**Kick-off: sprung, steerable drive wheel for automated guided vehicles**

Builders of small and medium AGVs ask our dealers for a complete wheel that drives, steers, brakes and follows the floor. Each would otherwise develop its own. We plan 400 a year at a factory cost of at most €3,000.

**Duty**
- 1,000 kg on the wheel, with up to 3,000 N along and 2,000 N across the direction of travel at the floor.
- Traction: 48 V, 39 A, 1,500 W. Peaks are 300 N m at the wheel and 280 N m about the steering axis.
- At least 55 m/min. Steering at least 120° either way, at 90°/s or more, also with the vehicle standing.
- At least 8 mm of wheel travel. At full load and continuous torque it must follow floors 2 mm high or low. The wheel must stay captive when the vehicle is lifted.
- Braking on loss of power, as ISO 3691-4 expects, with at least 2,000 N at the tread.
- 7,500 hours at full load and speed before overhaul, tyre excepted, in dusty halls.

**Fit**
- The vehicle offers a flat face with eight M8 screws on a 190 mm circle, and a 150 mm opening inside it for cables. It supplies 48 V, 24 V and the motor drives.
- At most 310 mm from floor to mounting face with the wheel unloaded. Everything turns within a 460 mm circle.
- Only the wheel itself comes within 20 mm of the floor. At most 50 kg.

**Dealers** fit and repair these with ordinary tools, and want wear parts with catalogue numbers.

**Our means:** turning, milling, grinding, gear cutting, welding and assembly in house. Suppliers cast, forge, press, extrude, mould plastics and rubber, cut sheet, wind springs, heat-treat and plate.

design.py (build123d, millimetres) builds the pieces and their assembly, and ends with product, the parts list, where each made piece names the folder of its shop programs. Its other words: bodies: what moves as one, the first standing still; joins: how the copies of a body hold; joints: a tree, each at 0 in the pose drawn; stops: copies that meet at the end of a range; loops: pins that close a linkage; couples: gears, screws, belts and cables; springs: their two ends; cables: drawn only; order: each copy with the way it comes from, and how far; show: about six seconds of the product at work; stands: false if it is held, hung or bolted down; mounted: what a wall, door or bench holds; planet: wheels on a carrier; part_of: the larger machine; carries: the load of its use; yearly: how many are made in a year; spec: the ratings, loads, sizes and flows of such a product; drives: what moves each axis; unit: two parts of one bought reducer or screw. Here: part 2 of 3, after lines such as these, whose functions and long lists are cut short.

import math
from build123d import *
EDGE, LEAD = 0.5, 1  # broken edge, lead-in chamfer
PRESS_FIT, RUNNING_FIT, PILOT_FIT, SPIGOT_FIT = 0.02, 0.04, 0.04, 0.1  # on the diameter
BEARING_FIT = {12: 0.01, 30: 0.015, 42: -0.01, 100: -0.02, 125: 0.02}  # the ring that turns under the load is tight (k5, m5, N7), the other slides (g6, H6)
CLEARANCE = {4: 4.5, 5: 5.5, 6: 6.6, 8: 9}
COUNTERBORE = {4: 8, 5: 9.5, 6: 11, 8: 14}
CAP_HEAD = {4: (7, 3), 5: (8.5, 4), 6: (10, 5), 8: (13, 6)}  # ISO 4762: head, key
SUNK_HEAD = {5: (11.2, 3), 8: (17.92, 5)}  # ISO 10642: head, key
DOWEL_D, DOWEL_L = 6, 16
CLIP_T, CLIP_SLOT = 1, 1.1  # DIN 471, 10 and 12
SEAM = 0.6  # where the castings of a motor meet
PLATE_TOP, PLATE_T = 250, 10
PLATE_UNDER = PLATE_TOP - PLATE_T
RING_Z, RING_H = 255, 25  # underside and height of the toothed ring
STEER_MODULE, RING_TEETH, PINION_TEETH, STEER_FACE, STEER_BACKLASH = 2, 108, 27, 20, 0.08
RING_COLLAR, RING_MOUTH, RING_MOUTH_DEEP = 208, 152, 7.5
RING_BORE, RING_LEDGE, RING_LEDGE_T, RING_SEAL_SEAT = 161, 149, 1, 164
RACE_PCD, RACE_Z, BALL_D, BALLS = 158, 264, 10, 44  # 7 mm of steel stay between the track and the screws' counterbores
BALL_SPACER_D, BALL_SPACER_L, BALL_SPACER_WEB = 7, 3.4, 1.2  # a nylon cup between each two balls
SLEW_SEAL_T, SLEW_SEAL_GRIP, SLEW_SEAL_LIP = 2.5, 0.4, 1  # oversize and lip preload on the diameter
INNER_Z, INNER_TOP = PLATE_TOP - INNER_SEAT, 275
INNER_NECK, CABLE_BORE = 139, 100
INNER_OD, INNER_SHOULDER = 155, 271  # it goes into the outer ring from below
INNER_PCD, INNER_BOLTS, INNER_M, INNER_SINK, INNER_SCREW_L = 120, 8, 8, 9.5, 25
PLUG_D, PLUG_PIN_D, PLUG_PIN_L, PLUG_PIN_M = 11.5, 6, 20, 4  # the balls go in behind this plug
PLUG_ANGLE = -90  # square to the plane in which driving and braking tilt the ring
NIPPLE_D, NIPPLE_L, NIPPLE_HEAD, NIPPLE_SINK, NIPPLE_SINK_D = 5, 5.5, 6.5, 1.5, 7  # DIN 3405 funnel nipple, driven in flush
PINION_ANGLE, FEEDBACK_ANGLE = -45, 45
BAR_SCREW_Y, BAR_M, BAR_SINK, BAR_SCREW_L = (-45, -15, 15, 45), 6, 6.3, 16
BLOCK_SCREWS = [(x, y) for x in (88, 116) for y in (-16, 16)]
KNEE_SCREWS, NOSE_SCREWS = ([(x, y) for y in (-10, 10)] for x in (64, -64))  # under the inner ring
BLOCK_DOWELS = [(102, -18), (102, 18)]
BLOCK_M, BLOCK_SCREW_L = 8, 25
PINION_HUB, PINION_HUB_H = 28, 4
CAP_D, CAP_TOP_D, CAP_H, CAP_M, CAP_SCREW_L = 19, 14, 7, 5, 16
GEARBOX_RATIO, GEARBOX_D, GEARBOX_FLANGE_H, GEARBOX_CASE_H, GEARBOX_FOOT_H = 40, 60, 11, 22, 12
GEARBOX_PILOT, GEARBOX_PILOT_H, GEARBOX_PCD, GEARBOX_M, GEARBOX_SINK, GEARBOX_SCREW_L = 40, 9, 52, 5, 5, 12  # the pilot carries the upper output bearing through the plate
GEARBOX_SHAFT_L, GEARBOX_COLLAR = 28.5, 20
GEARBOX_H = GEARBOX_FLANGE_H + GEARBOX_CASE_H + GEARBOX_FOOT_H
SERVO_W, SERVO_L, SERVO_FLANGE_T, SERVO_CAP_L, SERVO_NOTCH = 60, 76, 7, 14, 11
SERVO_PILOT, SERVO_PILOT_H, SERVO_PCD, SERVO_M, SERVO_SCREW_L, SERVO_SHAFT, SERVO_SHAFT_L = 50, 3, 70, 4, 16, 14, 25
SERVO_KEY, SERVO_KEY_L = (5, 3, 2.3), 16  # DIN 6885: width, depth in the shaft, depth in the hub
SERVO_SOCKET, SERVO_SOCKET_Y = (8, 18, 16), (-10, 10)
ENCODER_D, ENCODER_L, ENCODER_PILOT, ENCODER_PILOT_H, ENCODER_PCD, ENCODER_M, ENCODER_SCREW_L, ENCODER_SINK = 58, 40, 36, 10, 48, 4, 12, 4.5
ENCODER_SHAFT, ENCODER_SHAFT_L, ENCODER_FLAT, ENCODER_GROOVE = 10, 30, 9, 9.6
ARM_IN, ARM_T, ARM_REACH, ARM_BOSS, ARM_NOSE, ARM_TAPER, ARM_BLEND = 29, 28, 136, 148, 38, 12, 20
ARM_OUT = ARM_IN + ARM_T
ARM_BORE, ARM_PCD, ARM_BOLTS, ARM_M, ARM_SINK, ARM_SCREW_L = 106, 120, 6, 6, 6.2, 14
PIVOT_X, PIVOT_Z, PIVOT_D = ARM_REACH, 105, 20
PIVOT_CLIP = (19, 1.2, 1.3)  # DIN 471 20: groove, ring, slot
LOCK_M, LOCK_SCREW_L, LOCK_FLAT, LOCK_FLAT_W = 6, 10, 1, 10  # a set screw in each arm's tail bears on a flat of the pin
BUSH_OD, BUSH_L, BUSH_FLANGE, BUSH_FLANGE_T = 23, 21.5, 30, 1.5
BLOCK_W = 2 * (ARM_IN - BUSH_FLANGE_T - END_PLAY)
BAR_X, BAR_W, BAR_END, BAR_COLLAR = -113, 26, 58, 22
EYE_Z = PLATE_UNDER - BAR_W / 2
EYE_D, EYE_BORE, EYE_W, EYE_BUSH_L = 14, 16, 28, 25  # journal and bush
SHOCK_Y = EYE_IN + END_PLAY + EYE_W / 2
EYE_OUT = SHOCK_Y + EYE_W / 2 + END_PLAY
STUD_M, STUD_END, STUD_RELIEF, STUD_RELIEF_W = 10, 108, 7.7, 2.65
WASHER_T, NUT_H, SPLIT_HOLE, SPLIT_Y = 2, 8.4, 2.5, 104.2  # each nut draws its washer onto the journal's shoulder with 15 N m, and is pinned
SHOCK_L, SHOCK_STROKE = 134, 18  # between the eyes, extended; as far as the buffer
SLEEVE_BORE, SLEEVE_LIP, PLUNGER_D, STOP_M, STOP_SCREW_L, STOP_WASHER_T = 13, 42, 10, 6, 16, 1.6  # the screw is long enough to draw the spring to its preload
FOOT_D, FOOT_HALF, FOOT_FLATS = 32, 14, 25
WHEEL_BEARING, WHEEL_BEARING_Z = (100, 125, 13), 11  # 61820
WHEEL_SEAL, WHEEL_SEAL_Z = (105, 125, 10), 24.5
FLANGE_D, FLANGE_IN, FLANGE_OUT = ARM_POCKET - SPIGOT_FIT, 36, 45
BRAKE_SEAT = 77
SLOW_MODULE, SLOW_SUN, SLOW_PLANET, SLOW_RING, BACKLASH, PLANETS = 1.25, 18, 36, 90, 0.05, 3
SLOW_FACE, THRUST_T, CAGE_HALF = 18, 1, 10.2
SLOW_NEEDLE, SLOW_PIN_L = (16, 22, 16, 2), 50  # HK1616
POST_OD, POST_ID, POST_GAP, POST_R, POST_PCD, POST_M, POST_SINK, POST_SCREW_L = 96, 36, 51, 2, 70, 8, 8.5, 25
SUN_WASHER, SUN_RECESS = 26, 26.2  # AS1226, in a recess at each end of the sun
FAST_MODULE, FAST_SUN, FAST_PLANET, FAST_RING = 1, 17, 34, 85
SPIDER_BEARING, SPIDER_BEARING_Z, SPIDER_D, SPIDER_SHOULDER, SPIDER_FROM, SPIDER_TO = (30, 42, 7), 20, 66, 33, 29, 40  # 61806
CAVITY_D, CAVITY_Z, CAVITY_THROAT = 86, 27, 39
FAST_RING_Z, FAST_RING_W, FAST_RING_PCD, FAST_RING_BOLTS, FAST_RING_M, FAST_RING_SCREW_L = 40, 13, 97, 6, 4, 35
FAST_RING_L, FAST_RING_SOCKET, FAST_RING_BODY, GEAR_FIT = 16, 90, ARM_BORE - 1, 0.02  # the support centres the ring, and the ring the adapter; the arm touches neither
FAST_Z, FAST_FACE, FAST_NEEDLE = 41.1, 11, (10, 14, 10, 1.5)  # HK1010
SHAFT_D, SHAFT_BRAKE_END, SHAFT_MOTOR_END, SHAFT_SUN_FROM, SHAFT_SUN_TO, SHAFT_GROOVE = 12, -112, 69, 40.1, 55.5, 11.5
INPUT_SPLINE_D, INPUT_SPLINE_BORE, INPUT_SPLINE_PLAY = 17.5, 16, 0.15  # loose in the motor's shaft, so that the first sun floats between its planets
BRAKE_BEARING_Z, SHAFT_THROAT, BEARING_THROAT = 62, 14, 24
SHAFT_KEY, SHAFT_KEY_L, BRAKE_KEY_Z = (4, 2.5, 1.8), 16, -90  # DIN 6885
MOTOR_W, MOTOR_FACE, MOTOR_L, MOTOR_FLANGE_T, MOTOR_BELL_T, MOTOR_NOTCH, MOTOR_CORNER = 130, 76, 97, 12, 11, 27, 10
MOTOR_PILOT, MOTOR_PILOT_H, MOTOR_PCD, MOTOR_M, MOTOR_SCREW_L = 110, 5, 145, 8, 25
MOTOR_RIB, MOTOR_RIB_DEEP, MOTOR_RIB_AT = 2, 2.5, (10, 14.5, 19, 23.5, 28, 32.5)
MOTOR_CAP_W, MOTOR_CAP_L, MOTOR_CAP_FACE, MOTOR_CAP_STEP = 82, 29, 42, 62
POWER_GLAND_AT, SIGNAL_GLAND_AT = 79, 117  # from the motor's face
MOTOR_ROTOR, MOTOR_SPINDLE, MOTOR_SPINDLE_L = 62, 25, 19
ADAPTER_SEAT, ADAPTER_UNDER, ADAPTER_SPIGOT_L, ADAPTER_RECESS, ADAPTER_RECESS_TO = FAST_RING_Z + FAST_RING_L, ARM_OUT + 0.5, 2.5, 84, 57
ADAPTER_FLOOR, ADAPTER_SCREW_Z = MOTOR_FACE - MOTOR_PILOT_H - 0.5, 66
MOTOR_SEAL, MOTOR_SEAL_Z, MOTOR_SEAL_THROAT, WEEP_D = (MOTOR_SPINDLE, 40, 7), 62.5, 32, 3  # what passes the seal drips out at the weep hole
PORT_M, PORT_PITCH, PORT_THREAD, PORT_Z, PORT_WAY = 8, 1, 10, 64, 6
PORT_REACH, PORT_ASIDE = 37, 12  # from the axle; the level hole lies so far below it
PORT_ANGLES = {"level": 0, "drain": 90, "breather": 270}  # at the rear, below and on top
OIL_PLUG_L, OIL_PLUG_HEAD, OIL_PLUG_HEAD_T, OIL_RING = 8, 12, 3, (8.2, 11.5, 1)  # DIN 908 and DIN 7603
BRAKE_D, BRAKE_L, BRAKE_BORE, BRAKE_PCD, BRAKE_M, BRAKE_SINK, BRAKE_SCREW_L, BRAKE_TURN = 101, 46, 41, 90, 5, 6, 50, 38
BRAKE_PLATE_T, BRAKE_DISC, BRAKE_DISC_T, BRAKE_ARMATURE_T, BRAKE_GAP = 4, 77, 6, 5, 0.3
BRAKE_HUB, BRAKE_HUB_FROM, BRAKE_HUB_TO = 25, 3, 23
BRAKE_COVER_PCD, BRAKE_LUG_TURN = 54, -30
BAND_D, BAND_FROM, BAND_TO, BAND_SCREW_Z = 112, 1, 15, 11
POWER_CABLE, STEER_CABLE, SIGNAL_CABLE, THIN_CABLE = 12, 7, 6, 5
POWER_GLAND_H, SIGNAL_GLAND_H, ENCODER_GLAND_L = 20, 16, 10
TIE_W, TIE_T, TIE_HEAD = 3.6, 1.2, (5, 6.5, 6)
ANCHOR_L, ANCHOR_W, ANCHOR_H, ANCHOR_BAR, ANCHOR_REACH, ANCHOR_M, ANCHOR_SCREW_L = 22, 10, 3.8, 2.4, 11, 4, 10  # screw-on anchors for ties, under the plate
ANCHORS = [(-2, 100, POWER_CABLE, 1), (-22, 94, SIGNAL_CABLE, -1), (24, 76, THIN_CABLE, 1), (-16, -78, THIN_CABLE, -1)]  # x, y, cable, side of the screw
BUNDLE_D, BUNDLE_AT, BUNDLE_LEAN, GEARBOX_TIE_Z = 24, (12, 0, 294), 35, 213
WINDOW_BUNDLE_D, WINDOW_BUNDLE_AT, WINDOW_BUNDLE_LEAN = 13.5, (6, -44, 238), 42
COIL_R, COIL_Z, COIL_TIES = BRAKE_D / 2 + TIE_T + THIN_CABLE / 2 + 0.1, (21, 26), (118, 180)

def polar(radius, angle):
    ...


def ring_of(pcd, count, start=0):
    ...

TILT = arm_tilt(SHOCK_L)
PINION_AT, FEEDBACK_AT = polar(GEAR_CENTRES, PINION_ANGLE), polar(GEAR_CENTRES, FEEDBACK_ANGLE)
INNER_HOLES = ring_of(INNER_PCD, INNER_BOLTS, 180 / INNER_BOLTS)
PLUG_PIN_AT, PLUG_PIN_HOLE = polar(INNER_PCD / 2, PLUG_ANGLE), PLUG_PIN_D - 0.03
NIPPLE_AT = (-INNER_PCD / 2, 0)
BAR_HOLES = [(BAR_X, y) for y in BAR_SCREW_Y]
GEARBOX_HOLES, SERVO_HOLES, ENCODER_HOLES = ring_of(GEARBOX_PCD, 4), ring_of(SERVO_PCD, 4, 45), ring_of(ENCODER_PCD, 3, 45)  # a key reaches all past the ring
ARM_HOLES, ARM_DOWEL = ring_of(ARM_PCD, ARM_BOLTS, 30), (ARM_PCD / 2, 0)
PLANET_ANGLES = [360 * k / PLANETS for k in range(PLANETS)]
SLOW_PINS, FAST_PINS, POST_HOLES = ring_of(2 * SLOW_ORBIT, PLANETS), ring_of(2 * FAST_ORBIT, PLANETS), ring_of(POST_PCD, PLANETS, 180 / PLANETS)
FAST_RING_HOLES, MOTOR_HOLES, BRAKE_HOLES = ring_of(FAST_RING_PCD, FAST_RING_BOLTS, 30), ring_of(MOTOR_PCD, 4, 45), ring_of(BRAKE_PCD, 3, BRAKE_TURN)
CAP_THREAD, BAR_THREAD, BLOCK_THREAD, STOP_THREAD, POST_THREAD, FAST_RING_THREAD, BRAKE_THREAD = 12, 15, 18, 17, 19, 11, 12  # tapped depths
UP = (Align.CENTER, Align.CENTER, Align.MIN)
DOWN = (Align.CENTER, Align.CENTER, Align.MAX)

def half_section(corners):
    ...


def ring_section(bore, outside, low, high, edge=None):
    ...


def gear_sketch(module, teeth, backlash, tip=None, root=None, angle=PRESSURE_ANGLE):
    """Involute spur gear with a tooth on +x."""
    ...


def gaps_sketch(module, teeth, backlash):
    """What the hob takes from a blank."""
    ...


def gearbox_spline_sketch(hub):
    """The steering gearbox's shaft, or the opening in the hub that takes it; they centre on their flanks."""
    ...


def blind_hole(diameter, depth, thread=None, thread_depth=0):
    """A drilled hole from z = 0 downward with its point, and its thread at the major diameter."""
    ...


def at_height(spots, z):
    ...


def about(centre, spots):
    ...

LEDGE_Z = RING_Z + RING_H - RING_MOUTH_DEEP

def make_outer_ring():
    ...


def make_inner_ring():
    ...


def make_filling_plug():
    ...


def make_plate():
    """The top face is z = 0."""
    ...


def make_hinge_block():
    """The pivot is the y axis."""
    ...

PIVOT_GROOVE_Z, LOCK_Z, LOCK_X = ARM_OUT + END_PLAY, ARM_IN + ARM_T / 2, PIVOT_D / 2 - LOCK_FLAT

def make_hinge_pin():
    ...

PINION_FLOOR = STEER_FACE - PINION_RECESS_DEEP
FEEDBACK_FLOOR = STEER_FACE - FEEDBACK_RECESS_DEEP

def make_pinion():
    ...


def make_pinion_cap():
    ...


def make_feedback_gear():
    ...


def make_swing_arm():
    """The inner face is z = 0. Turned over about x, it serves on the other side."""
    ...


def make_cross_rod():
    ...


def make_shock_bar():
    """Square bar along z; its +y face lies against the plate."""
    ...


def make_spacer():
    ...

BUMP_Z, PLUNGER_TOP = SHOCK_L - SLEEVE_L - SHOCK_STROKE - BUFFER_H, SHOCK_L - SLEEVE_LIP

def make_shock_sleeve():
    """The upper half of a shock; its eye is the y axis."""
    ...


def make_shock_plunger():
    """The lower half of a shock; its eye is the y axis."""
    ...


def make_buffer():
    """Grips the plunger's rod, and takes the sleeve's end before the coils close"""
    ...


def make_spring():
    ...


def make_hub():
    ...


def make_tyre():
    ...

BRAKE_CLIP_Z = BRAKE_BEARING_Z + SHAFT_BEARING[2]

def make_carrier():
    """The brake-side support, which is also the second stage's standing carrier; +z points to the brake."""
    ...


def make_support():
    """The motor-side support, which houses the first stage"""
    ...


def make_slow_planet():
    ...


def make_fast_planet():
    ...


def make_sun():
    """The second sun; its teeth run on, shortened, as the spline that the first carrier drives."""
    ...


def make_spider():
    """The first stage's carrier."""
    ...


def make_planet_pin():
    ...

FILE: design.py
FAST_SUN_TIP = FAST_MODULE * (FAST_SUN + 2)
SHAFT_SEAT = SHAFT_D + BEARING_FIT[SHAFT_D]
FAST_SHAFT = [(0, SHAFT_BRAKE_END), (SHAFT_SEAT, SHAFT_BRAKE_END, LEAD), (SHAFT_SEAT, SHAFT_SUN_FROM), (FAST_SUN_TIP, SHAFT_SUN_FROM, EDGE), (FAST_SUN_TIP, SHAFT_SUN_TO, EDGE),
              (INPUT_SPLINE_D, SHAFT_SUN_TO), (INPUT_SPLINE_D, SHAFT_MOTOR_END, LEAD), (0, SHAFT_MOTOR_END)]
SHAFT_GROOVES = (-BRAKE_SEAT - BRAKE_HUB_TO - CLIP_SLOT, -BRAKE_SEAT - BRAKE_HUB_FROM, -BRAKE_CLIP_Z - CLIP_SLOT)
CENTRE_HOLE = 4


def make_fast_shaft():
    """The first sun's teeth run on, shortened, as the spline that the motor drives."""
    width, deep, _ = SHAFT_KEY
    with BuildPart() as shaft:
        revolve(half_section(FAST_SHAFT), Axis.Z)
        for low in SHAFT_GROOVES:
            revolve(half_section(ring_section(SHAFT_GROOVE, SHAFT_THROAT, low, low + CLIP_SLOT)), Axis.Z, mode=Mode.SUBTRACT)
        with Locations((0, 0, SHAFT_BRAKE_END)):
            Cone(CENTRE_HOLE / 2, 0, CENTRE_HOLE / 2 * math.sqrt(3), align=UP, mode=Mode.SUBTRACT)
        with BuildSketch(Plane.YZ.offset(SHAFT_D / 2 - deep)):
            with Locations((0, BRAKE_KEY_Z)):
                SlotOverall(SHAFT_KEY_L, width, rotation=90)
        extrude(amount=deep, mode=Mode.SUBTRACT)
        extrude(gaps_sketch(FAST_MODULE, FAST_SUN, BACKLASH), SHAFT_MOTOR_END, mode=Mode.SUBTRACT)
    return shaft.part


def motor_flange_sketch():
    with BuildSketch() as flange:
        RectangleRounded(MOTOR_W, MOTOR_W, MOTOR_CORNER)
    return flange.sketch


ADAPTER_FROM, ADAPTER_SPIGOT = ADAPTER_SEAT - ADAPTER_SPIGOT_L, FAST_RING_SOCKET - GEAR_FIT
ADAPTER = [(ADAPTER_RECESS, ADAPTER_FROM), (ADAPTER_SPIGOT, ADAPTER_FROM, EDGE), (ADAPTER_SPIGOT, ADAPTER_SEAT), (FAST_RING_BODY, ADAPTER_SEAT), (FAST_RING_BODY, ADAPTER_UNDER), (MOTOR_W * 1.5, ADAPTER_UNDER),
           (MOTOR_W * 1.5, MOTOR_FACE), (MOTOR_PILOT + PILOT_FIT, MOTOR_FACE, EDGE), (MOTOR_PILOT + PILOT_FIT, ADAPTER_FLOOR), (MOTOR_SEAL[1], ADAPTER_FLOOR, EDGE), (MOTOR_SEAL[1], MOTOR_SEAL_Z),
           (MOTOR_SEAL_THROAT, MOTOR_SEAL_Z), (MOTOR_SEAL_THROAT, ADAPTER_RECESS_TO), (ADAPTER_RECESS, ADAPTER_RECESS_TO)]
PORTS = {name: Rot(0, 0, angle) * Location((MOTOR_W / 2, PORT_ASIDE, PORT_Z), (0, 90, 0)) for name, angle in PORT_ANGLES.items()}  # at their mouths, z outward
PORT_DEEP = MOTOR_W / 2 - PORT_REACH
PORT_ENDS = [tuple((port * Pos(0, 0, -PORT_DEEP)).position)[:2] for port in PORTS.values()]
WEEP_AT, WEEP_DEEP = (0, MOTOR_W / 2, ADAPTER_FLOOR + 1), (MOTOR_W - MOTOR_PILOT) / 2 + 1


def make_motor_adapter():
    """Closes the reducer, holds its oil ports and takes a 130 mm servo flange: pilot 110, four M8 on 145"""
    with BuildPart() as adapter:
        extrude(motor_flange_sketch(), MOTOR_FACE)
        revolve(half_section(ADAPTER), Axis.Z, mode=Mode.INTERSECT)
        with Locations(*at_height(FAST_RING_HOLES, ADAPTER_FLOOR)):
            CounterBoreHole(CLEARANCE[FAST_RING_M] / 2, COUNTERBORE[FAST_RING_M] / 2, ADAPTER_FLOOR - ADAPTER_SCREW_Z)
        with Locations(*MOTOR_HOLES):
            Hole(MOTOR_M / 2)
        with Locations(*PORTS.values()):
            add(blind_hole(PORT_M - PORT_PITCH, PORT_DEEP, PORT_M, PORT_THREAD), mode=Mode.SUBTRACT)
        with Locations(*[Location(p, (180, 0, 0)) for p in at_height(PORT_ENDS, ADAPTER_RECESS_TO)]):
            add(blind_hole(PORT_WAY, PORT_Z - ADAPTER_RECESS_TO), mode=Mode.SUBTRACT)
        with Locations(Location(WEEP_AT, (-90, 0, 0))):
            add(blind_hole(WEEP_D, WEEP_DEEP), mode=Mode.SUBTRACT)
    return adapter.part


# ---- Bought units
def make_traction_motor():
    """The flange's face is z = 0, the glands point to -y."""
    with BuildPart() as motor:
        with BuildSketch() as frame:
            Rectangle(MOTOR_W, MOTOR_W)
            with GridLocations(MOTOR_W, MOTOR_W, 2, 2):
                Circle(MOTOR_NOTCH, mode=Mode.SUBTRACT)
            fillet(frame.vertices(), 2)
        extrude(amount=MOTOR_L)
        with BuildSketch(Plane.XY.offset(MOTOR_FLANGE_T)):  # grooves between the cooling ribs
            with PolarLocations(MOTOR_W / 2, 4):
                with Locations(*[(0, side * at) for side in (-1, 1) for at in MOTOR_RIB_AT]):
                    Rectangle(2 * MOTOR_RIB_DEEP, MOTOR_RIB)
        extrude(amount=MOTOR_L - MOTOR_FLANGE_T - MOTOR_BELL_T, mode=Mode.SUBTRACT)
        for z in (MOTOR_FLANGE_T, MOTOR_L - MOTOR_BELL_T):  # seams of the flange and the end bell
            with BuildSketch(Plane.XY.offset(z)):
                add(frame.sketch)
                add(offset(frame.sketch, -SEAM, mode=Mode.PRIVATE), mode=Mode.SUBTRACT)
            extrude(amount=SEAM, mode=Mode.SUBTRACT)
        extrude(motor_flange_sketch(), MOTOR_FLANGE_T)
        Cylinder(MOTOR_PILOT / 2, MOTOR_PILOT_H, align=DOWN)
        with BuildSketch(Plane.XY.offset(MOTOR_L)) as cap:  # encoder cap
            Rectangle(MOTOR_CAP_W, MOTOR_CAP_FACE)
            Rectangle(MOTOR_CAP_FACE, MOTOR_CAP_W)
            Rectangle(MOTOR_CAP_STEP, MOTOR_CAP_STEP)
            fillet(cap.vertices(), 2)
        extrude(amount=MOTOR_CAP_L)
        with Locations((0, -MOTOR_W / 2 + MOTOR_RIB_DEEP, POWER_GLAND_AT)):  # pad for the power gland
            Box(34, MOTOR_RIB_DEEP, 30, align=(Align.CENTER, Align.MAX, Align.CENTER))
        with Locations(*MOTOR_HOLES):
            Cylinder(CLEARANCE[MOTOR_M] / 2, MOTOR_FLANGE_T, align=UP, mode=Mode.SUBTRACT)
        revolve(half_section([(0, -MOTOR_PILOT_H), (MOTOR_SPINDLE + 0.1, -MOTOR_PILOT_H), (MOTOR_SPINDLE + 0.1, 23.9), (MOTOR_ROTOR + 1, 23.9), (MOTOR_ROTOR + 1, 76.1),
                              (MOTOR_SPINDLE + 0.1, 76.1), (MOTOR_SPINDLE + 0.1, MOTOR_L + 1), (0, MOTOR_L + 1)]), Axis.Z, mode=Mode.SUBTRACT)
    return motor.part


def make_traction_rotor():
    """Magnet rotor; its hardened shaft runs in the adapter's seal, and has a blind splined bore that lies in the oil"""
    mouth, socket = INPUT_SPLINE_D + LEAD, SHAFT_MOTOR_END - MOTOR_FACE + 1
    with BuildPart() as rotor:
        revolve(half_section([(mouth, -MOTOR_SPINDLE_L), (MOTOR_SPINDLE, -MOTOR_SPINDLE_L, 1.5), (MOTOR_SPINDLE, 24), (MOTOR_ROTOR, 24), (MOTOR_ROTOR, 76), (MOTOR_SPINDLE, 76),
                              (MOTOR_SPINDLE, MOTOR_L), (0, MOTOR_L), (0, LEAD - MOTOR_SPINDLE_L), (mouth - 2 * LEAD, LEAD - MOTOR_SPINDLE_L)]), Axis.Z)
        with BuildSketch(Plane.XY.offset(socket)):
            add(gear_sketch(FAST_MODULE, FAST_SUN, BACKLASH - INPUT_SPLINE_PLAY, tip=INPUT_SPLINE_D / 2 + 0.25, root=INPUT_SPLINE_BORE / 2))
        extrude(amount=-socket - MOTOR_SPINDLE_L, mode=Mode.SUBTRACT)
    return rotor.part


def make_gland(flats, height, cable):
    """A nickel-plated gland as it stands on its motor."""
    with BuildPart() as gland:
        revolve(half_section([(cable, 0), (flats - 3, 0), (flats - 3, height, 0.15 * flats), (cable, height)]), Axis.Z)
        for low, high in ((0, 0.2), (0.4, 0.75)):
            with BuildSketch(Plane.XY.offset(low * height)):
                RegularPolygon(flats / 2, 6, major_radius=False)
                Circle(cable / 2, mode=Mode.SUBTRACT)
            extrude(amount=(high - low) * height)
    return gland.part


ARMATURE_Z = BRAKE_PLATE_T + BRAKE_DISC_T + BRAKE_GAP  # released: the coil holds the armature, and the disc runs free
MAGNET_Z = ARMATURE_Z + BRAKE_ARMATURE_T


def make_brake_body():
    """Friction plate, three sleeves and the magnet with its potted coil and springs."""
    with BuildPart() as body:
        revolve(half_section(ring_section(BRAKE_BORE, BRAKE_D, 0, BRAKE_PLATE_T)), Axis.Z)
        revolve(half_section(ring_section(BRAKE_BORE, BRAKE_D, MAGNET_Z, BRAKE_L, EDGE)), Axis.Z)
        with Locations(*BRAKE_HOLES):
            Cylinder(4, MAGNET_Z, align=UP)
        with Locations(*at_height(BRAKE_HOLES, BRAKE_L)):
            CounterBoreHole(CLEARANCE[BRAKE_M] / 2, 4.5, BRAKE_SINK)
        with Locations(*at_height(ring_of(BRAKE_PCD, 3, BRAKE_TURN + 60), BRAKE_L)):
            Hole(2.5, 10)
        with Locations(*at_height(ring_of(BRAKE_COVER_PCD, 3, BRAKE_TURN + 60), BRAKE_L)):
            Hole(2, 8)
    return body.part


def make_brake_armature():
    with BuildPart() as armature:
        revolve(half_section(ring_section(BRAKE_BORE, BRAKE_D, ARMATURE_Z, ARMATURE_Z + BRAKE_ARMATURE_T)), Axis.Z)
        with Locations(*BRAKE_HOLES):
            Hole(4.05)
    return armature.part


def make_brake_disc():
    """Lined disc on its keyed hub"""
    width, _, deep = SHAFT_KEY
    with BuildPart() as disc:
        revolve(half_section(ring_section(SHAFT_SEAT + PRESS_FIT, BRAKE_HUB, BRAKE_HUB_FROM, BRAKE_HUB_TO, 0.3)), Axis.Z)
        revolve(half_section(ring_section(BRAKE_HUB, BRAKE_DISC, BRAKE_PLATE_T + BRAKE_GAP / 2, ARMATURE_Z - BRAKE_GAP / 2)), Axis.Z)
        with BuildSketch():
            Rectangle(SHAFT_D / 2 + deep, width, align=(Align.MIN, Align.CENTER))
        extrude(amount=BRAKE_L, mode=Mode.SUBTRACT)
    return disc.part


def make_brake_band():
    """Rubber dust band over the air gap."""
    with BuildPart() as band:
        revolve(half_section([(BRAKE_D, BAND_FROM), (BAND_D, BAND_FROM, 2), (BAND_D, BAND_TO + 2, 2), (BRAKE_D, BAND_TO + 2), (BRAKE_D, BAND_TO), (BRAKE_D + 3, BAND_TO),
                              (BRAKE_D + 3, BRAKE_PLATE_T), (BRAKE_D, BRAKE_PLATE_T)]), Axis.Z)
    return band.part


def make_band_screw():
    """The head of the screw on top of the brake, halfway between the release lugs."""
    with BuildPart() as screw:
        revolve(half_section([(0, 0), (7, 0), (7, 2.2, 1), (0, 2.2)]), Axis.Z)
        with BuildSketch(Plane.XY.offset(2.2)):
            RegularPolygon(1.25, 6, major_radius=False)
        extrude(amount=-1.3, mode=Mode.SUBTRACT)
    return screw.part


def make_release_lug():
    """The shoe of the hand release, hooked over the magnet's rim; the origin is under its stud, +x points outward."""
    rim = BRAKE_D / 2 - (BRAKE_PCD + 2) / 2
    with BuildPart() as lug:
        with BuildSketch() as shoe:
            with Locations((1, 0)):
                RectangleRounded(13, 17, 3)
            Circle(2, mode=Mode.SUBTRACT)
        extrude(amount=3)
        with Locations((rim, 0, 0)):
            Box(3, 11, 9, align=(Align.MIN, Align.CENTER, Align.MAX))
    return lug.part


def make_release_stud():
    with BuildPart() as stud:
        Cylinder(2, 9, align=UP)
        with BuildSketch(Plane.XY.offset(3)):
            RegularPolygon(3.5, 6, major_radius=False)
        extrude(amount=3.2)
    return stud.part


GEARBOX_SPLIT = -GEARBOX_H + SERVO_SHAFT_L + 2  # where the input ends and the output begins


def make_gearbox_flange():
    """The mounting face is z = 0."""
    with BuildPart() as flange:
        revolve(half_section([(GEARBOX_COLLAR + 0.1, -GEARBOX_FLANGE_H), (GEARBOX_D, -GEARBOX_FLANGE_H), (GEARBOX_D, 0, EDGE), (GEARBOX_PILOT - PRESS_FIT, 0),
                              (GEARBOX_PILOT - PRESS_FIT, GEARBOX_PILOT_H, EDGE), (GEARBOX_COLLAR + 0.1, GEARBOX_PILOT_H)]), Axis.Z)
        with Locations(*GEARBOX_HOLES):
            Hole(GEARBOX_M / 2, 9)
    return flange.part


def make_gearbox_case():
    with BuildPart() as case:
        revolve(half_section([(26.1, -GEARBOX_FLANGE_H - GEARBOX_CASE_H), (GEARBOX_D, -GEARBOX_FLANGE_H - GEARBOX_CASE_H, 0.3), (GEARBOX_D, -GEARBOX_FLANGE_H, 0.3),
                              (44.2, -GEARBOX_FLANGE_H), (44.2, GEARBOX_SPLIT + 0.1), (26.1, GEARBOX_SPLIT + 0.1)]), Axis.Z)
    return case.part


def make_gearbox_foot():
    with BuildPart() as foot:
        with BuildSketch(Plane.XY.offset(-GEARBOX_H)) as square:
            Rectangle(SERVO_W, SERVO_W)
            chamfer(square.vertices(), 3)
            Circle(13.05, mode=Mode.SUBTRACT)
            with Locations(*SERVO_HOLES):
                Circle(SERVO_M / 2, mode=Mode.SUBTRACT)
        extrude(amount=GEARBOX_FOOT_H - 1)
        with BuildSketch(Plane.XY.offset(-GEARBOX_FLANGE_H - GEARBOX_CASE_H - 1)):
            add(square.sketch_local)
            with Locations(*SERVO_HOLES):
                Circle(SERVO_M / 2)
        extrude(amount=1)
        with Locations((0, 0, -GEARBOX_H)):
            Cylinder((SERVO_PILOT + PILOT_FIT) / 2, SERVO_PILOT_H + 0.5, align=UP, mode=Mode.SUBTRACT)
    return foot.part


def make_gearbox_input():
    width, _, deep = SERVO_KEY
    with BuildPart() as hub:
        revolve(half_section(ring_section(SERVO_SHAFT + PRESS_FIT, 26, -GEARBOX_H + SERVO_PILOT_H + 1, GEARBOX_SPLIT - 0.3, 0.3)), Axis.Z)
        with BuildSketch():
            Rectangle(SERVO_SHAFT / 2 + deep, width, align=(Align.MIN, Align.CENTER))
        extrude(amount=-GEARBOX_H, mode=Mode.SUBTRACT)
    return hub.part


def make_gearbox_output():
    collar = RING_Z - PINION_HUB_H - PLATE_UNDER
    with BuildPart() as output:
        extrude(gearbox_spline_sketch(hub=False), GEARBOX_SHAFT_L)
        revolve(half_section([(0, GEARBOX_SPLIT + 0.2), (44, GEARBOX_SPLIT + 0.2), (44, -GEARBOX_FLANGE_H - 0.1), (GEARBOX_COLLAR, -GEARBOX_FLANGE_H - 0.1), (GEARBOX_COLLAR, collar), (0, collar)]), Axis.Z)
        with Locations((0, 0, GEARBOX_SHAFT_L)):
            Hole(CAP_M / 2, CAP_THREAD)
    return output.part


def make_steering_servo():
    """The flange's face is z = 0; the two cable sockets are on the -x side of the encoder cap."""
    with BuildPart() as servo:
        with BuildSketch() as frame:
            Rectangle(SERVO_W, SERVO_W)
            with GridLocations(SERVO_W, SERVO_W, 2, 2):
                RectangleRounded(2 * SERVO_NOTCH, 2 * SERVO_NOTCH, 5, mode=Mode.SUBTRACT)
        extrude(amount=-SERVO_L)
        with BuildSketch(Plane.XY.offset(-SERVO_FLANGE_T - 3)):  # shallow panel in each side
            with PolarLocations(SERVO_W / 2, 4):
                Rectangle(1.2, 20)
        extrude(amount=-(SERVO_L - SERVO_FLANGE_T - SERVO_CAP_L - 6), mode=Mode.SUBTRACT)
        with BuildSketch(Plane.XY.offset(SERVO_CAP_L - SERVO_L)):  # seam of the encoder cap
            add(frame.sketch)
            add(offset(frame.sketch, -SEAM, mode=Mode.PRIVATE), mode=Mode.SUBTRACT)
        extrude(amount=SEAM, mode=Mode.SUBTRACT)
        with BuildSketch() as flange:
            Rectangle(SERVO_W, SERVO_W)
            chamfer(flange.vertices(), 3)
            with Locations(*SERVO_HOLES):
                Circle(CLEARANCE[SERVO_M] / 2, mode=Mode.SUBTRACT)
        extrude(amount=-SERVO_FLANGE_T)
        Cylinder(SERVO_PILOT / 2, SERVO_PILOT_H, align=UP)
        with BuildSketch(Plane.XY.offset(-SERVO_L)):
            with Locations(*[(-SERVO_W / 2 - SERVO_SOCKET[0] / 2 + 1, y) for y in SERVO_SOCKET_Y]):
                RectangleRounded(SERVO_SOCKET[0] + 2, SERVO_SOCKET[1], 2)
        extrude(amount=SERVO_SOCKET[2])
        revolve(half_section([(0, SERVO_PILOT_H), (SERVO_SHAFT + 0.1, SERVO_PILOT_H), (SERVO_SHAFT + 0.1, -11.9), (31, -11.9), (31, -56.1), (0, -56.1)]), Axis.Z, mode=Mode.SUBTRACT)
    return servo.part


def make_steering_rotor():
    """Magnet rotor and shaft, with its key"""
    width, deep, _ = SERVO_KEY
    with BuildPart() as rotor:
        revolve(half_section([(0, -56), (30, -56), (30, -12), (SERVO_SHAFT, -12), (SERVO_SHAFT, SERVO_SHAFT_L, EDGE), (0, SERVO_SHAFT_L)]), Axis.Z)
        with BuildSketch(Plane.YZ.offset(SERVO_SHAFT / 2 - deep)):
            with Locations((0, SERVO_SHAFT_L - 10)):
                SlotOverall(SERVO_KEY_L, width, rotation=90)
        extrude(amount=width)
    return rotor.part


def make_encoder():
    """The flange's face is z = 0; the cable leaves toward -x"""
    with BuildPart() as encoder:
        revolve(half_section([(0, -ENCODER_L), (ENCODER_D, -ENCODER_L, 2), (ENCODER_D, 0, EDGE), (ENCODER_PILOT - PRESS_FIT, 0), (ENCODER_PILOT - PRESS_FIT, ENCODER_PILOT_H, EDGE),
                              (ENCODER_SHAFT + 0.1, ENCODER_PILOT_H), (ENCODER_SHAFT + 0.1, -14.9), (31, -14.9), (31, -17.1), (0, -17.1)]), Axis.Z)
        with Locations(*ENCODER_HOLES):
            Hole(ENCODER_M / 2, 9)
        with BuildSketch(Plane.YZ.offset(-ENCODER_D / 2 + 2)):
            with Locations((0, -ENCODER_L / 2)):
                RegularPolygon(6, 6, major_radius=False)
        extrude(amount=-ENCODER_GLAND_L - 2)
    return encoder.part


FEEDBACK_CLIP_Z = RING_Z + FEEDBACK_FLOOR - PLATE_UNDER


def make_encoder_shaft():
    with BuildPart() as shaft:
        revolve(half_section([(0, -17), (30, -17), (30, -15), (ENCODER_SHAFT, -15), (ENCODER_SHAFT, ENCODER_SHAFT_L, EDGE), (0, ENCODER_SHAFT_L)]), Axis.Z)
        with Locations((ENCODER_FLAT - ENCODER_SHAFT / 2, 0, RING_Z - PLATE_UNDER)):
            Box(ENCODER_SHAFT, ENCODER_SHAFT, ENCODER_SHAFT_L, align=(Align.MIN, Align.CENTER, Align.MIN), mode=Mode.SUBTRACT)
        revolve(half_section(ring_section(ENCODER_GROOVE, ENCODER_SHAFT + 1, FEEDBACK_CLIP_Z, FEEDBACK_CLIP_Z + CLIP_SLOT)), Axis.Z, mode=Mode.SUBTRACT)
        with Locations((0, 0, ENCODER_SHAFT_L)):
            Hole(2, 6)
    return shaft.part


# ---- Standard parts
def make_ring(bore, outside, height, edge=None):
    """Washers, shims, wrapped bushes and the rings of sealed bearings."""
    with BuildPart() as ring:
        revolve(half_section(ring_section(bore, outside, 0, height, edge)), Axis.Z)
    return ring.part


def make_cap_screw(size, length):
    head, key = CAP_HEAD[size]
    with BuildPart() as screw:
        revolve(half_section([(0, -length), (size, -length, 0.075 * size), (size, 0), (head, 0), (head, size, 0.1 * size), (0, size)]), Axis.Z)
        with BuildSketch(Plane.XY.offset(size)):
            RegularPolygon(key / 2, 6, major_radius=False)
        extrude(amount=-0.55 * size, mode=Mode.SUBTRACT)
    return screw.part


def make_sunk_screw(size, length):
    head, key = SUNK_HEAD[size]
    with BuildPart() as screw:
        revolve(half_section([(0, -length), (size, -length, 0.1 * size), (size, (size - head) / 2), (head, 0), (0, 0)]), Axis.Z)
        with BuildSketch():
            RegularPolygon(key / 2, 6, major_radius=False)
        extrude(amount=-0.44 * size, mode=Mode.SUBTRACT)
    return screw.part


def make_set_screw(size, length):
    with BuildPart() as screw:
        revolve(half_section([(0, -length), (size, -length, 0.1 * size), (size, 0), (0, 0)]), Axis.Z)
        with BuildSketch():
            RegularPolygon(size / 4, 6, major_radius=False)
        extrude(amount=-0.65 * size, mode=Mode.SUBTRACT)
    return screw.part


PLUG_THREAD = [(0, -OIL_PLUG_L), (PORT_M, -OIL_PLUG_L, 0.7), (PORT_M, -1.5), (PORT_M - 1.6, -1.5), (PORT_M - 1.6, 0)]


def make_oil_plug():
    with BuildPart() as plug:
        revolve(half_section([*PLUG_THREAD, (OIL_PLUG_HEAD, 0), (OIL_PLUG_HEAD, OIL_PLUG_HEAD_T, EDGE), (0, OIL_PLUG_HEAD_T)]), Axis.Z)
        with BuildSketch(Plane.XY.offset(OIL_PLUG_HEAD_T)):
            RegularPolygon(2, 6, major_radius=False)
        extrude(amount=-4, mode=Mode.SUBTRACT)
    return plug.part


def make_breather():
    """The air leaves sideways through a filter, under the cap."""
    with BuildPart() as breather:
        revolve(half_section([*PLUG_THREAD, (OIL_PLUG_HEAD, 0), (OIL_PLUG_HEAD, 3), (9, 3), (9, 6), (OIL_PLUG_HEAD, 6), (OIL_PLUG_HEAD, 12, LEAD), (0, 12)]), Axis.Z)
        with BuildSketch(Plane.XY.offset(12)):
            RegularPolygon(2, 6, major_radius=False)
        extrude(amount=-4, mode=Mode.SUBTRACT)
        with Locations((0, 0, 6)):
            Cylinder(1.5, 6 + OIL_PLUG_L, align=DOWN, mode=Mode.SUBTRACT)
        with Locations(Plane.YZ * Pos(0, 4.5)):
            Hole(1)
    return breather.part


def make_grease_nipple():
    """Its top face is z = 0; the gun's point seats in the funnel, and a sprung ball shuts the bore."""
    shank = NIPPLE_D + PILOT_FIT
    with BuildPart() as nipple:
        revolve(half_section([(2, -NIPPLE_L), (shank, -NIPPLE_L, EDGE), (shank, -NIPPLE_SINK), (NIPPLE_HEAD, -NIPPLE_SINK), (NIPPLE_HEAD, 0), (5, 0), (2, -NIPPLE_SINK)]), Axis.Z)
    return nipple.part


def make_nut():
    with BuildPart() as nut:
        with BuildSketch():
            RegularPolygon(8, 6, major_radius=False)
        extrude(amount=NUT_H)
        revolve(half_section([(STUD_M, 0), (16, 0), (19, 1.2), (19, NUT_H - 1.2), (16, NUT_H), (STUD_M, NUT_H)]), Axis.Z, mode=Mode.INTERSECT)
    return nut.part


def make_split_pin():
    """ISO 1234: half-round wire folded to an eye. It lies along z, about the middle of its stud, with its legs opened."""
    wire, gap, eye, half = SPLIT_HOLE - 0.3, 0.03, 1.1, STUD_M / 2
    with BuildPart() as pin:
        for side in (-1, 1):
            with BuildSketch(Plane.XY.offset(-half)) as section:
                Circle(wire / 2)
                with Locations((side * (gap - wire), 0)):
                    Rectangle(2 * wire, 2 * wire, mode=Mode.SUBTRACT)
            extrude(section.sketch, STUD_M + 1)
            revolve(section.sketch, Axis((side * wire, 0, -half), (0, -side, 0)), 90)
        with Locations(Location((0, 0, half + eye + 0.9), (90, 0, 0))):
            Torus(eye + wire / 4, wire / 4)
    return pin.part


def make_dowel(diameter, length, bore=0):
    pulling = [(bore, length), (bore, length - 1.5 * bore), (0, length - 1.5 * bore)] if bore else [(0, length)]
    with BuildPart() as dowel:
        revolve(half_section([(0, 0), (diameter, 0, 0.06 * diameter), (diameter, length, 0.05 * diameter), *pulling]), Axis.Z)
    return dowel.part


def make_key(width, length):
    """DIN 6885 A; lies along x on z = 0."""
    with BuildPart() as key:
        with BuildSketch():
            SlotOverall(length, width)
        extrude(amount=width)
        chamfer(key.edges().filter_by(Plane.XY), 0.3 if width > 4 else 0.2)
    return key.part


def make_shaft_circlip(groove, thickness, back, lug, lug_width, gap, hole):
    """DIN 471, sprung into its groove; the gap is at -y."""
    inner, across = groove / 2, gap / 2 + lug_width / 2
    down = math.sqrt((inner + lug - hole) ** 2 - across**2)
    with BuildPart() as clip:
        with BuildSketch() as flat:
            with Locations((0, 0.2 * back)):
                Circle(inner + 0.8 * back)
            with Locations((-across, -0.6 * inner), (across, -0.6 * inner)):
                Rectangle(lug_width, inner + lug, align=(Align.CENTER, Align.MAX))
            Circle(inner + lug, mode=Mode.INTERSECT)
            Circle(inner, mode=Mode.SUBTRACT)
            Rectangle(gap, inner + 2 * lug, align=(Align.CENTER, Align.MAX), mode=Mode.SUBTRACT)
            fillet(flat.vertices(), 0.15 * back)
            with Locations((-across, -down), (across, -down)):
                Circle(hole / 2, mode=Mode.SUBTRACT)
        extrude(amount=thickness)
    return clip.part


def make_bore_circlip(groove, thickness, back, lug, gap, hole):
    """DIN 472, sprung into its groove; the gap is at -y."""
    outer, across = groove / 2, gap / 2 + hole
    reach = outer - lug + hole
    turn = math.asin(across / reach)
    with BuildPart() as clip:
        with BuildSketch() as flat:
            Circle(outer + back)
            with Locations((0, -0.2 * back)):
                Circle(outer - 0.8 * back, mode=Mode.SUBTRACT)
            with Locations(Rot(0, 0, math.degrees(turn)) * Pos(-gap / 4, -outer)):
                Rectangle(2 * hole + gap / 2, 2 * lug)
            mirror(about=Plane.YZ)
            Circle(outer, mode=Mode.INTERSECT)
            Rectangle(gap, 2 * outer, align=(Align.CENTER, Align.MAX), mode=Mode.SUBTRACT)
            fillet(flat.vertices(), 0.2 * back)
            with Locations(*[(side * across, -reach * math.cos(turn)) for side in (-1, 1)]):
                Circle(hole / 2, mode=Mode.SUBTRACT)
        extrude(amount=thickness)
    return clip.part


def make_flanged_bush():
    with BuildPart() as bush:
        revolve(half_section([(PIVOT_D, BUSH_FLANGE_T - BUSH_L), (BUSH_OD, BUSH_FLANGE_T - BUSH_L, EDGE), (BUSH_OD, 0), (BUSH_FLANGE, 0), (BUSH_FLANGE, BUSH_FLANGE_T), (PIVOT_D, BUSH_FLANGE_T, 0.3)]), Axis.Z)
    return bush.part


def make_ball():
    with BuildPart() as ball:
        Sphere(BALL_D / 2)
    return ball.part


def make_ball_spacer():
    """Cupped on both sides, with a hole for the grease."""
    cup = BALL_D / 2 + 0.1
    with BuildPart() as spacer:
        Cylinder(BALL_SPACER_D / 2, BALL_SPACER_L)
        with Locations(*[(0, 0, side * (cup + BALL_SPACER_WEB / 2)) for side in (-1, 1)]):
            Sphere(cup, mode=Mode.SUBTRACT)
        Hole(1)
    return spacer.part


def make_slewing_seal(land, seat):
    """A strip in a seat of the outer ring; its lip wipes a land of the inner ring."""
    back, root, lip = seat + SLEW_SEAL_GRIP, land + 6, land - SLEW_SEAL_LIP
    with BuildPart() as seal:
        revolve(half_section([(back, 0), (back, SLEW_SEAL_T), (root, SLEW_SEAL_T), (lip, 1.7), (lip, 0.8), (root, 0)]), Axis.Z)
    return seal.part


def make_shaft_seal(bore, outside, width):
    """DIN 3760 A; the air side is z = 0."""
    room = outside - bore
    shape = [(0.93, 0), (1, 0.1), (1, 0.9), (0.93, 1), (0.74, 1), (0.72, 0.28), (0.4, 0.28), (0.36, 0.5), (0.5, 0.8), (0.42, 0.95), (0.25, 0.95), (0, 0.74), (0, 0.68), (0.22, 0.28), (0.26, 0)]
    with BuildPart() as seal:
        revolve(half_section([(bore + a * room, b * width) for a, b in shape]), Axis.Z)
    return seal.part

def make_bearing_ring(bore, outside, width, outer):
    pitch, ball = (bore + outside) / 2, (outside - bore) / 4
    span = (pitch + 0.6 * ball, outside) if outer else (bore, pitch - 0.6 * ball)
    with BuildPart() as ring:
        revolve(half_section(ring_section(*span, 0, width, 0.04 * width)), Axis.Z)
        with Locations((0, 0, width / 2)):
            Torus(pitch / 2, 0.52 * ball, mode=Mode.SUBTRACT)
    return ring.part


def make_bearing_balls(bore, outside, width, count):
    pitch, ball = (bore + outside) / 2, (outside - bore) / 4
    with BuildPart() as balls:
        revolve(half_section(ring_section(pitch - 0.35 * ball, pitch + 0.35 * ball, width / 2 - 0.2 * ball, width / 2 + 0.6 * ball)), Axis.Z)
        with Locations((0, 0, width / 2)):
            with PolarLocations(pitch / 2, count):
                Sphere(ball / 2)
    return balls.part


def make_needle_cup(bore, outside, width, needle):
    wall = (outside - bore) / 2 - needle
    with BuildPart() as cup:
        Cylinder(outside / 2, width)
        fillet(cup.edges().filter_by(GeomType.CIRCLE), 0.8 * wall)
        Cylinder(outside / 2 - wall, width - 2 * wall, mode=Mode.SUBTRACT)
        Cylinder(bore / 2 + 0.2 * needle, width, mode=Mode.SUBTRACT)
    return cup.part


def make_needles(bore, outside, width, needle, count):
    middle, room = (bore + needle) / 2, width - (outside - bore) + 2 * needle
    with BuildPart() as needles:
        Cylinder(middle + 0.25 * needle, room - 0.2)
        Cylinder(middle - 0.2 * needle, room, mode=Mode.SUBTRACT)
        with PolarLocations(middle, count):
            Cylinder(needle / 2 - 0.01, room - 0.4 * needle - 0.6)
    return needles.part


def make_cable_tie(large, small, apart, head_turn):
    """Drawn round two circles, the small one on +x, where the head stands."""
    lean = math.degrees(math.acos((large - small) / 2 / apart))
    with BuildPart() as tie:
        with BuildSketch():
            for grow, mode in ((TIE_T, Mode.ADD), (0, Mode.SUBTRACT)):
                back, front = polar(large / 2 + grow, lean), polar(small / 2 + grow, lean)
                with BuildLine():
                    ThreePointArc(back, (-large / 2 - grow, 0), (back[0], -back[1]))
                    ThreePointArc((apart + front[0], front[1]), (apart + small / 2 + grow, 0), (apart + front[0], -front[1]))
                    for side in (-1, 1):
                        Line((back[0], side * back[1]), (apart + front[0], side * front[1]))
                make_face(mode=mode)
        extrude(amount=TIE_W / 2, both=True)
        with Locations(Pos(apart, 0, 0) * Rot(0, 0, head_turn) * Pos(small / 2 + 0.1, 0, 0)):
            Box(*TIE_HEAD, align=(Align.MIN, Align.CENTER, Align.CENTER))
    return tie.part


def make_tie_anchor():
    """It lies on z = 0 with its screw toward +x; the lead runs along y, over the bar round which the tie passes."""
    with BuildPart() as anchor:
        with BuildSketch():
            with Locations((ANCHOR_REACH + (ANCHOR_W - ANCHOR_L) / 2 - 0.5, 0)):
                RectangleRounded(ANCHOR_L, ANCHOR_W, 3)
            Rectangle(9.4, TIE_W + 0.6, mode=Mode.SUBTRACT)
            with Locations((ANCHOR_REACH, 0)):
                Circle(2.15, mode=Mode.SUBTRACT)
        extrude(amount=ANCHOR_H)
        with BuildSketch(Plane.XZ):
            with Locations((0, ANCHOR_H - ANCHOR_BAR / 2 - 0.05)):
                Circle(ANCHOR_BAR / 2)
        extrude(amount=TIE_W, both=True)
    return anchor.part


def make_lead_tie(cable):
    """Round an anchor's bar, at the origin, and a lead."""
    return make_cable_tie(ANCHOR_BAR, cable, (ANCHOR_BAR + cable) / 2 + 0.05, 0)


# ---- Where things stand
def meshing(angle, sun, planet):
    """How far a wheel is turned that stands at this angle round a sun with a tooth on +x."""
    return angle + 180 - 180 / planet + angle * sun / planet


def turned(angle):
    return Rot(0, 0, angle)


def lifted(z):
    return Pos(0, 0, z)


def spot(place, x=0, y=0, z=0):
    return [round(v, 3) for v in (place * Pos(x, y, z)).position]


def way(place, x=0, y=0, z=1):
    return [round(v, 5) for v in (place * Pos(x, y, z)).position - place.position]


FLIP = Rot(180, 0, 0)
PIVOT = Pos(PIVOT_X, 0, PIVOT_Z)
FAR = PIVOT * Rot(0, -TILT, 0) * Pos(-ARM_REACH, 0, 0) * Rot(-90, 0, 0)  # on the axle, z toward the motor
NEAR = FAR * FLIP  # on the axle, z toward the brake
SIDES = (NEAR, FAR)
NOSE = spot(FAR, -ARM_REACH)
SHOCK_LEAN = math.degrees(math.atan2(BAR_X - NOSE[0], EYE_Z - NOSE[2]))
SHOCKS = [Pos(BAR_X, side * SHOCK_Y, EYE_Z) * Rot(0, SHOCK_LEAN, 0) for side in (-1, 1)]  # at the upper eyes
BAR = Pos(BAR_X, 0, EYE_Z) * Rot(90, 0, 0)
STUDS = [BAR, BAR * Rot(0, 180, 0), NEAR * Pos(-ARM_REACH, 0, 0) * turned(90), FAR * Pos(-ARM_REACH, 0, 0) * turned(90)]  # z outward, y along the split pin
HINGES = [PIVOT * Rot(90, 0, 0), PIVOT * Rot(-90, 0, 0)]
GEARBOX, ENCODER = Pos(*PINION_AT, PLATE_UNDER), Pos(*FEEDBACK_AT, PLATE_UNDER)
SERVO = GEARBOX * lifted(-GEARBOX_H)
PINION_TURN, FEEDBACK_TURN = (turned(meshing(angle, RING_TEETH, PINION_TEETH)) for angle in (PINION_ANGLE, FEEDBACK_ANGLE))
PINION_PLACE = Pos(*PINION_AT, RING_Z) * PINION_TURN
MOTOR, BRAKE = FAR * lifted(MOTOR_FACE), NEAR * lifted(BRAKE_SEAT)
POWER_GLAND = MOTOR * Location((0, -MOTOR_W / 2, POWER_GLAND_AT), (90, 0, 0))
SIGNAL_GLAND = MOTOR * Location((0, -MOTOR_CAP_W / 2, SIGNAL_GLAND_AT), (90, 0, 0))
LUGS = [BRAKE * turned(BRAKE_TURN + BRAKE_LUG_TURN + half) * Pos((BRAKE_PCD + 2) / 2, 0, BRAKE_L) for half in (0, 180)]
SLOW_PLANETS = [FAR * Pos(*at) * turned(meshing(angle, SLOW_SUN, SLOW_PLANET)) for at, angle in zip(SLOW_PINS, PLANET_ANGLES)]
FAST_PLANETS = [FAR * Pos(*at) * turned(meshing(angle, FAST_SUN, FAST_PLANET)) for at, angle in zip(FAST_PINS, PLANET_ANGLES)]
BALL_PITCH = 360 / BALLS
BALL_ANGLES, SPACER_ANGLES = ([(k + shift) * BALL_PITCH for k in range(BALLS)] for shift in (0, 0.5))  # from the filling hole
FILLING = lifted(RACE_Z) * turned(PLUG_ANGLE)
SHAFT_BEARING_PLACE = NEAR * lifted(BRAKE_BEARING_Z)
PORT_PLACES = [FAR * port for port in PORTS.values()]
BUNDLE = Pos(*BUNDLE_AT) * Rot(0, BUNDLE_LEAN, 0)
WINDOW_BUNDLE = Pos(*WINDOW_BUNDLE_AT) * Rot(-WINDOW_BUNDLE_LEAN, 0, 0)
ANCHOR_PLACES = [Pos(x, y, PLATE_UNDER) * turned(90 - 90 * side) * FLIP for x, y, _, side in ANCHORS]
LEAD_TIE_PLACES = [place * Location((0, 0, ANCHOR_H - ANCHOR_BAR / 2 - 0.05), (90, 0, 90)) for place in ANCHOR_PLACES]
COIL_TIE_PLACES = [BRAKE * turned(angle) * Location((COIL_R, 0, COIL_Z[0]), (90, 0, 90)) for angle in COIL_TIES]

if __name__ == "__main__":
    cap_screw = {size: make_cap_screw(*size) for size in [(INNER_M, INNER_SCREW_L), (BAR_M, BAR_SCREW_L), (ARM_M, ARM_SCREW_L), (STOP_M, STOP_SCREW_L), (GEARBOX_M, GEARBOX_SCREW_L), (BRAKE_M, BRAKE_SCREW_L),
                                                          (SERVO_M, SERVO_SCREW_L), (ENCODER_M, ENCODER_SCREW_L), (FAST_RING_M, FAST_RING_SCREW_L), (ANCHOR_M, ANCHOR_SCREW_L)]}
    ball, ball_spacer, arm, spacer, nut, split_pin, bush = make_ball(), make_ball_spacer(), make_swing_arm(), make_spacer(), make_nut(), make_split_pin(), make_flanged_bush()
    sleeve, plunger, spring, slow_planet, fast_planet, planet_pin = make_shock_sleeve(), make_shock_plunger(), make_spring(), make_slow_planet(), make_fast_planet(), make_planet_pin()
    dowel, slow_pin, block_screw, lock_screw = make_dowel(DOWEL_D, DOWEL_L), make_dowel(SLOW_NEEDLE[0], SLOW_PIN_L), make_sunk_screw(BLOCK_M, BLOCK_SCREW_L), make_set_screw(LOCK_M, LOCK_SCREW_L)
    eye_bush, stud_washer, stop_washer = make_ring(EYE_D, EYE_BORE, EYE_BUSH_L, 0.2), make_ring(10.5, 20, WASHER_T), make_ring(6.4, 12, STOP_WASHER_T)
    slow_washer, fast_washer, sun_washer = make_ring(SLOW_NEEDLE[0] + 0.1, 29, THRUST_T), make_ring(FAST_NEEDLE[0] + 0.1, 16, THRUST_T), make_ring(SHAFT_D + 0.1, SUN_WASHER, THRUST_T)
    wheel_outer, wheel_inner, wheel_balls = make_bearing_ring(*WHEEL_BEARING, True), make_bearing_ring(*WHEEL_BEARING, False), make_bearing_balls(*WHEEL_BEARING, 33)
    buffer, oil_plug, oil_ring = make_buffer(), make_oil_plug(), make_ring(*OIL_RING)
    slow_cup, slow_needles, fast_cup, fast_needles = make_needle_cup(*SLOW_NEEDLE), make_needles(*SLOW_NEEDLE, 22), make_needle_cup(*FAST_NEEDLE), make_needles(*FAST_NEEDLE, 18)
    wheel_seal, lug, lug_stud = make_shaft_seal(*WHEEL_SEAL), make_release_lug(), make_release_stud()
    shaft_clip, pivot_clip = make_shaft_circlip(SHAFT_GROOVE, CLIP_T, 1.8, 3.3, 3.4, 3.3, 1.7), make_shaft_circlip(*PIVOT_CLIP[:2], 2.6, 4, 4, 3.6, 2)
    brake_tie = make_cable_tie(THIN_CABLE, THIN_CABLE, COIL_Z[1] - COIL_Z[0], -90)
    anchor, lead_tie = make_tie_anchor(), make_lead_tie(THIN_CABLE)

    assembly = Compound(children=[
        lifted(RACE_Z) * make_outer_ring(),  # Outer ring-1
        lifted(LEDGE_Z) * make_slewing_seal(INNER_NECK, RING_MOUTH),  # Slewing seal-1
        lifted(RING_Z) * make_slewing_seal(INNER_OD, RING_SEAL_SEAT),  # Lower slewing seal-1
        lifted(RACE_Z) * make_inner_ring(),  # Inner ring-1
        *[FILLING * Pos(*polar(RACE_PCD / 2, angle)) * ball for angle in BALL_ANGLES],  # Slewing ball
        *[FILLING * turned(angle) * Location((polar(RACE_PCD / 2, BALL_PITCH / 2)[0], 0, 0), (90, 0, 0)) * ball_spacer for angle in SPACER_ANGLES],  # Ball spacer
        FILLING * Rot(0, 90, 0) * make_filling_plug(),  # Filling plug-1
        Pos(*PLUG_PIN_AT, INNER_Z + PLUG_PIN_L) * FLIP * make_dowel(PLUG_PIN_D, PLUG_PIN_L, PLUG_PIN_M),  # Plug pin-1
        Pos(*NIPPLE_AT, INNER_TOP) * make_grease_nipple(),  # Grease nipple-1
        *[Pos(*at, INNER_TOP - INNER_SINK) * cap_screw[INNER_M, INNER_SCREW_L] for at in INNER_HOLES],  # Ring screw
        lifted(PLATE_TOP) * make_plate(),  # Plate-1
        BAR * make_shock_bar(),  # Shock bar-1
        *[Pos(*at, PLATE_TOP - BAR_SINK) * cap_screw[BAR_M, BAR_SCREW_L] for at in BAR_HOLES],  # Bar screw
        PIVOT * make_hinge_block(),  # Hinge block-1
        *[Pos(at) * block_screw for at in at_height(BLOCK_SCREWS, PLATE_TOP) + at_height(KNEE_SCREWS + NOSE_SCREWS, INNER_Z)],  # Block screw
        *[Pos(*at, PLATE_UNDER - DOWEL_L / 2) * dowel for at in BLOCK_DOWELS],  # Block dowel
        *[place * lifted(BLOCK_W / 2) * bush for place in HINGES],  # Hinge bush
        FAR * Pos(ARM_REACH, 0, 0) * make_hinge_pin(),  # Hinge pin-1
        *[side * Location((ARM_REACH + LOCK_X + LOCK_SCREW_L, 0, LOCK_Z), (0, 90, 0)) * lock_screw for side in SIDES],  # Hinge set screw
        *[place * lifted(PIVOT_GROOVE_Z) * pivot_clip for place in HINGES],  # Hinge circlip
        GEARBOX * make_gearbox_flange(),  # Gearbox flange-1
        GEARBOX * make_gearbox_case(),  # Gearbox case-1
        GEARBOX * make_gearbox_foot(),  # Gearbox foot-1
        GEARBOX * make_gearbox_input(),  # Gearbox input-1
        GEARBOX * PINION_TURN * make_gearbox_output(),  # Gearbox output-1
        *[Pos(*at, PLATE_TOP - GEARBOX_SINK) * cap_screw[GEARBOX_M, GEARBOX_SCREW_L] for at in about(PINION_AT, GEARBOX_HOLES)],  # Gearbox screw
        SERVO * make_steering_servo(),  # Steering servo-1
        SERVO * make_steering_rotor(),  # Steering rotor-1
        *[SERVO * Pos(*at, -SERVO_FLANGE_T) * FLIP * cap_screw[SERVO_M, SERVO_SCREW_L] for at in SERVO_HOLES],  # Servo screw
        PINION_PLACE * make_pinion(),  # Pinion-1
        PINION_PLACE * lifted(PINION_FLOOR) * make_pinion_cap(),  # Pinion cap-1
        PINION_PLACE * lifted(PINION_FLOOR + CAP_H) * make_sunk_screw(CAP_M, CAP_SCREW_L),  # Pinion screw-1
        ENCODER * make_encoder(),  # Angle encoder-1
        ENCODER * FEEDBACK_TURN * make_encoder_shaft(),  # Encoder shaft-1
        *[Pos(*at, PLATE_TOP - ENCODER_SINK) * cap_screw[ENCODER_M, ENCODER_SCREW_L] for at in about(FEEDBACK_AT, ENCODER_HOLES)],  # Encoder screw
        Pos(*FEEDBACK_AT, RING_Z) * FEEDBACK_TURN * make_feedback_gear(),  # Feedback gear-1
        ENCODER * lifted(FEEDBACK_CLIP_Z) * turned(125) * make_shaft_circlip(ENCODER_GROOVE, CLIP_T, 1.8, 3.3, 3, 2.4, 1.5),  # Feedback circlip-1
        *[side * lifted(ARM_IN) * arm for side in SIDES],  # Swing arm
        *[side * Pos(*at, ARM_OUT - ARM_SINK) * cap_screw[ARM_M, ARM_SCREW_L] for side in SIDES for at in ARM_HOLES],  # Arm screw
        *[side * Pos(*ARM_DOWEL, FLANGE_IN) * dowel for side in SIDES],  # Arm dowel
        STUDS[3] * turned(90) * make_cross_rod(),  # Cross rod-1
        *[place * lifted(ARM_OUT) * spacer for place in STUDS[2:]],  # Spacer
        *[place * lifted(EYE_OUT) * stud_washer for place in STUDS],  # Stud washer
        *[place * lifted(EYE_OUT + WASHER_T) * nut for place in STUDS],  # Stud nut
        *[place * lifted(SPLIT_Y) * Rot(-90, 0, 0) * split_pin for place in STUDS],  # Split pin
        *[place * sleeve for place in SHOCKS],  # Shock sleeve
        *[place * lifted(-SHOCK_L) * plunger for place in SHOCKS],  # Shock plunger
        *[place * lifted(BUMP_Z - SHOCK_L) * buffer for place in SHOCKS],  # Buffer
        *[place * lifted(FOOT_HALF - SHOCK_L) * spring for place in SHOCKS],  # Spring
        *[place * lifted(-SLEEVE_LIP) * stop_washer for place in SHOCKS],  # Stop washer
        *[place * lifted(STOP_WASHER_T - SLEEVE_LIP) * cap_screw[STOP_M, STOP_SCREW_L] for place in SHOCKS],  # Stop screw
        *[place * Location((0, EYE_BUSH_L / 2, z), (90, 0, 0)) * eye_bush for z in (0, -SHOCK_L) for place in SHOCKS],  # Eye bush
        FAR * make_hub(),  # Hub-1
        FAR * make_tyre(),  # Tyre-1
        *[side * lifted(WHEEL_BEARING_Z) * wheel_outer for side in SIDES],  # Wheel bearing outer
        *[side * lifted(WHEEL_BEARING_Z) * wheel_inner for side in SIDES],  # Wheel bearing inner
        *[side * lifted(WHEEL_BEARING_Z) * wheel_balls for side in SIDES],  # Wheel bearing balls
        *[side * lifted(WHEEL_SEAL_Z + WHEEL_SEAL[2]) * FLIP * wheel_seal for side in SIDES],  # Wheel seal
        NEAR * make_carrier(),  # Carrier-1
        FAR * make_support(),  # Support-1
        *[FAR * Pos(*at, CAVITY_Z - POST_SINK) * cap_screw[POST_M, POST_SCREW_L] for at in POST_HOLES],  # Post screw
        *[FAR * Pos(*at, -SLOW_PIN_L / 2) * slow_pin for at in SLOW_PINS],  # Slow pin
        *[side * Pos(*at, CAGE_HALF - THRUST_T) * slow_washer for side in SIDES for at in SLOW_PINS],  # Slow washer
        *[place * lifted(-SLOW_FACE / 2) * slow_planet for place in SLOW_PLANETS],  # Slow planet
        *[place * slow_cup for place in SLOW_PLANETS],  # Slow needle cup
        *[place * slow_needles for place in SLOW_PLANETS],  # Slow needles
        FAR * make_sun(),  # Sun-1
        *[FAR * lifted(z) * sun_washer for z in (-CAGE_HALF - THRUST_T, SPIDER_TO - THRUST_T)],  # Sun washer
        FAR * make_spider(),  # Spider-1
        FAR * lifted(SPIDER_BEARING_Z) * make_bearing_ring(*SPIDER_BEARING, True),  # Spider bearing outer-1
        FAR * lifted(SPIDER_BEARING_Z) * make_bearing_ring(*SPIDER_BEARING, False),  # Spider bearing inner-1
        FAR * lifted(SPIDER_BEARING_Z) * make_bearing_balls(*SPIDER_BEARING, 22),  # Spider bearing balls-1
        *[FAR * Pos(*at, SPIDER_TO) * planet_pin for at in FAST_PINS],  # Planet pin
        *[FAR * Pos(*at, SPIDER_TO) * fast_washer for at in FAST_PINS],  # Fast washer
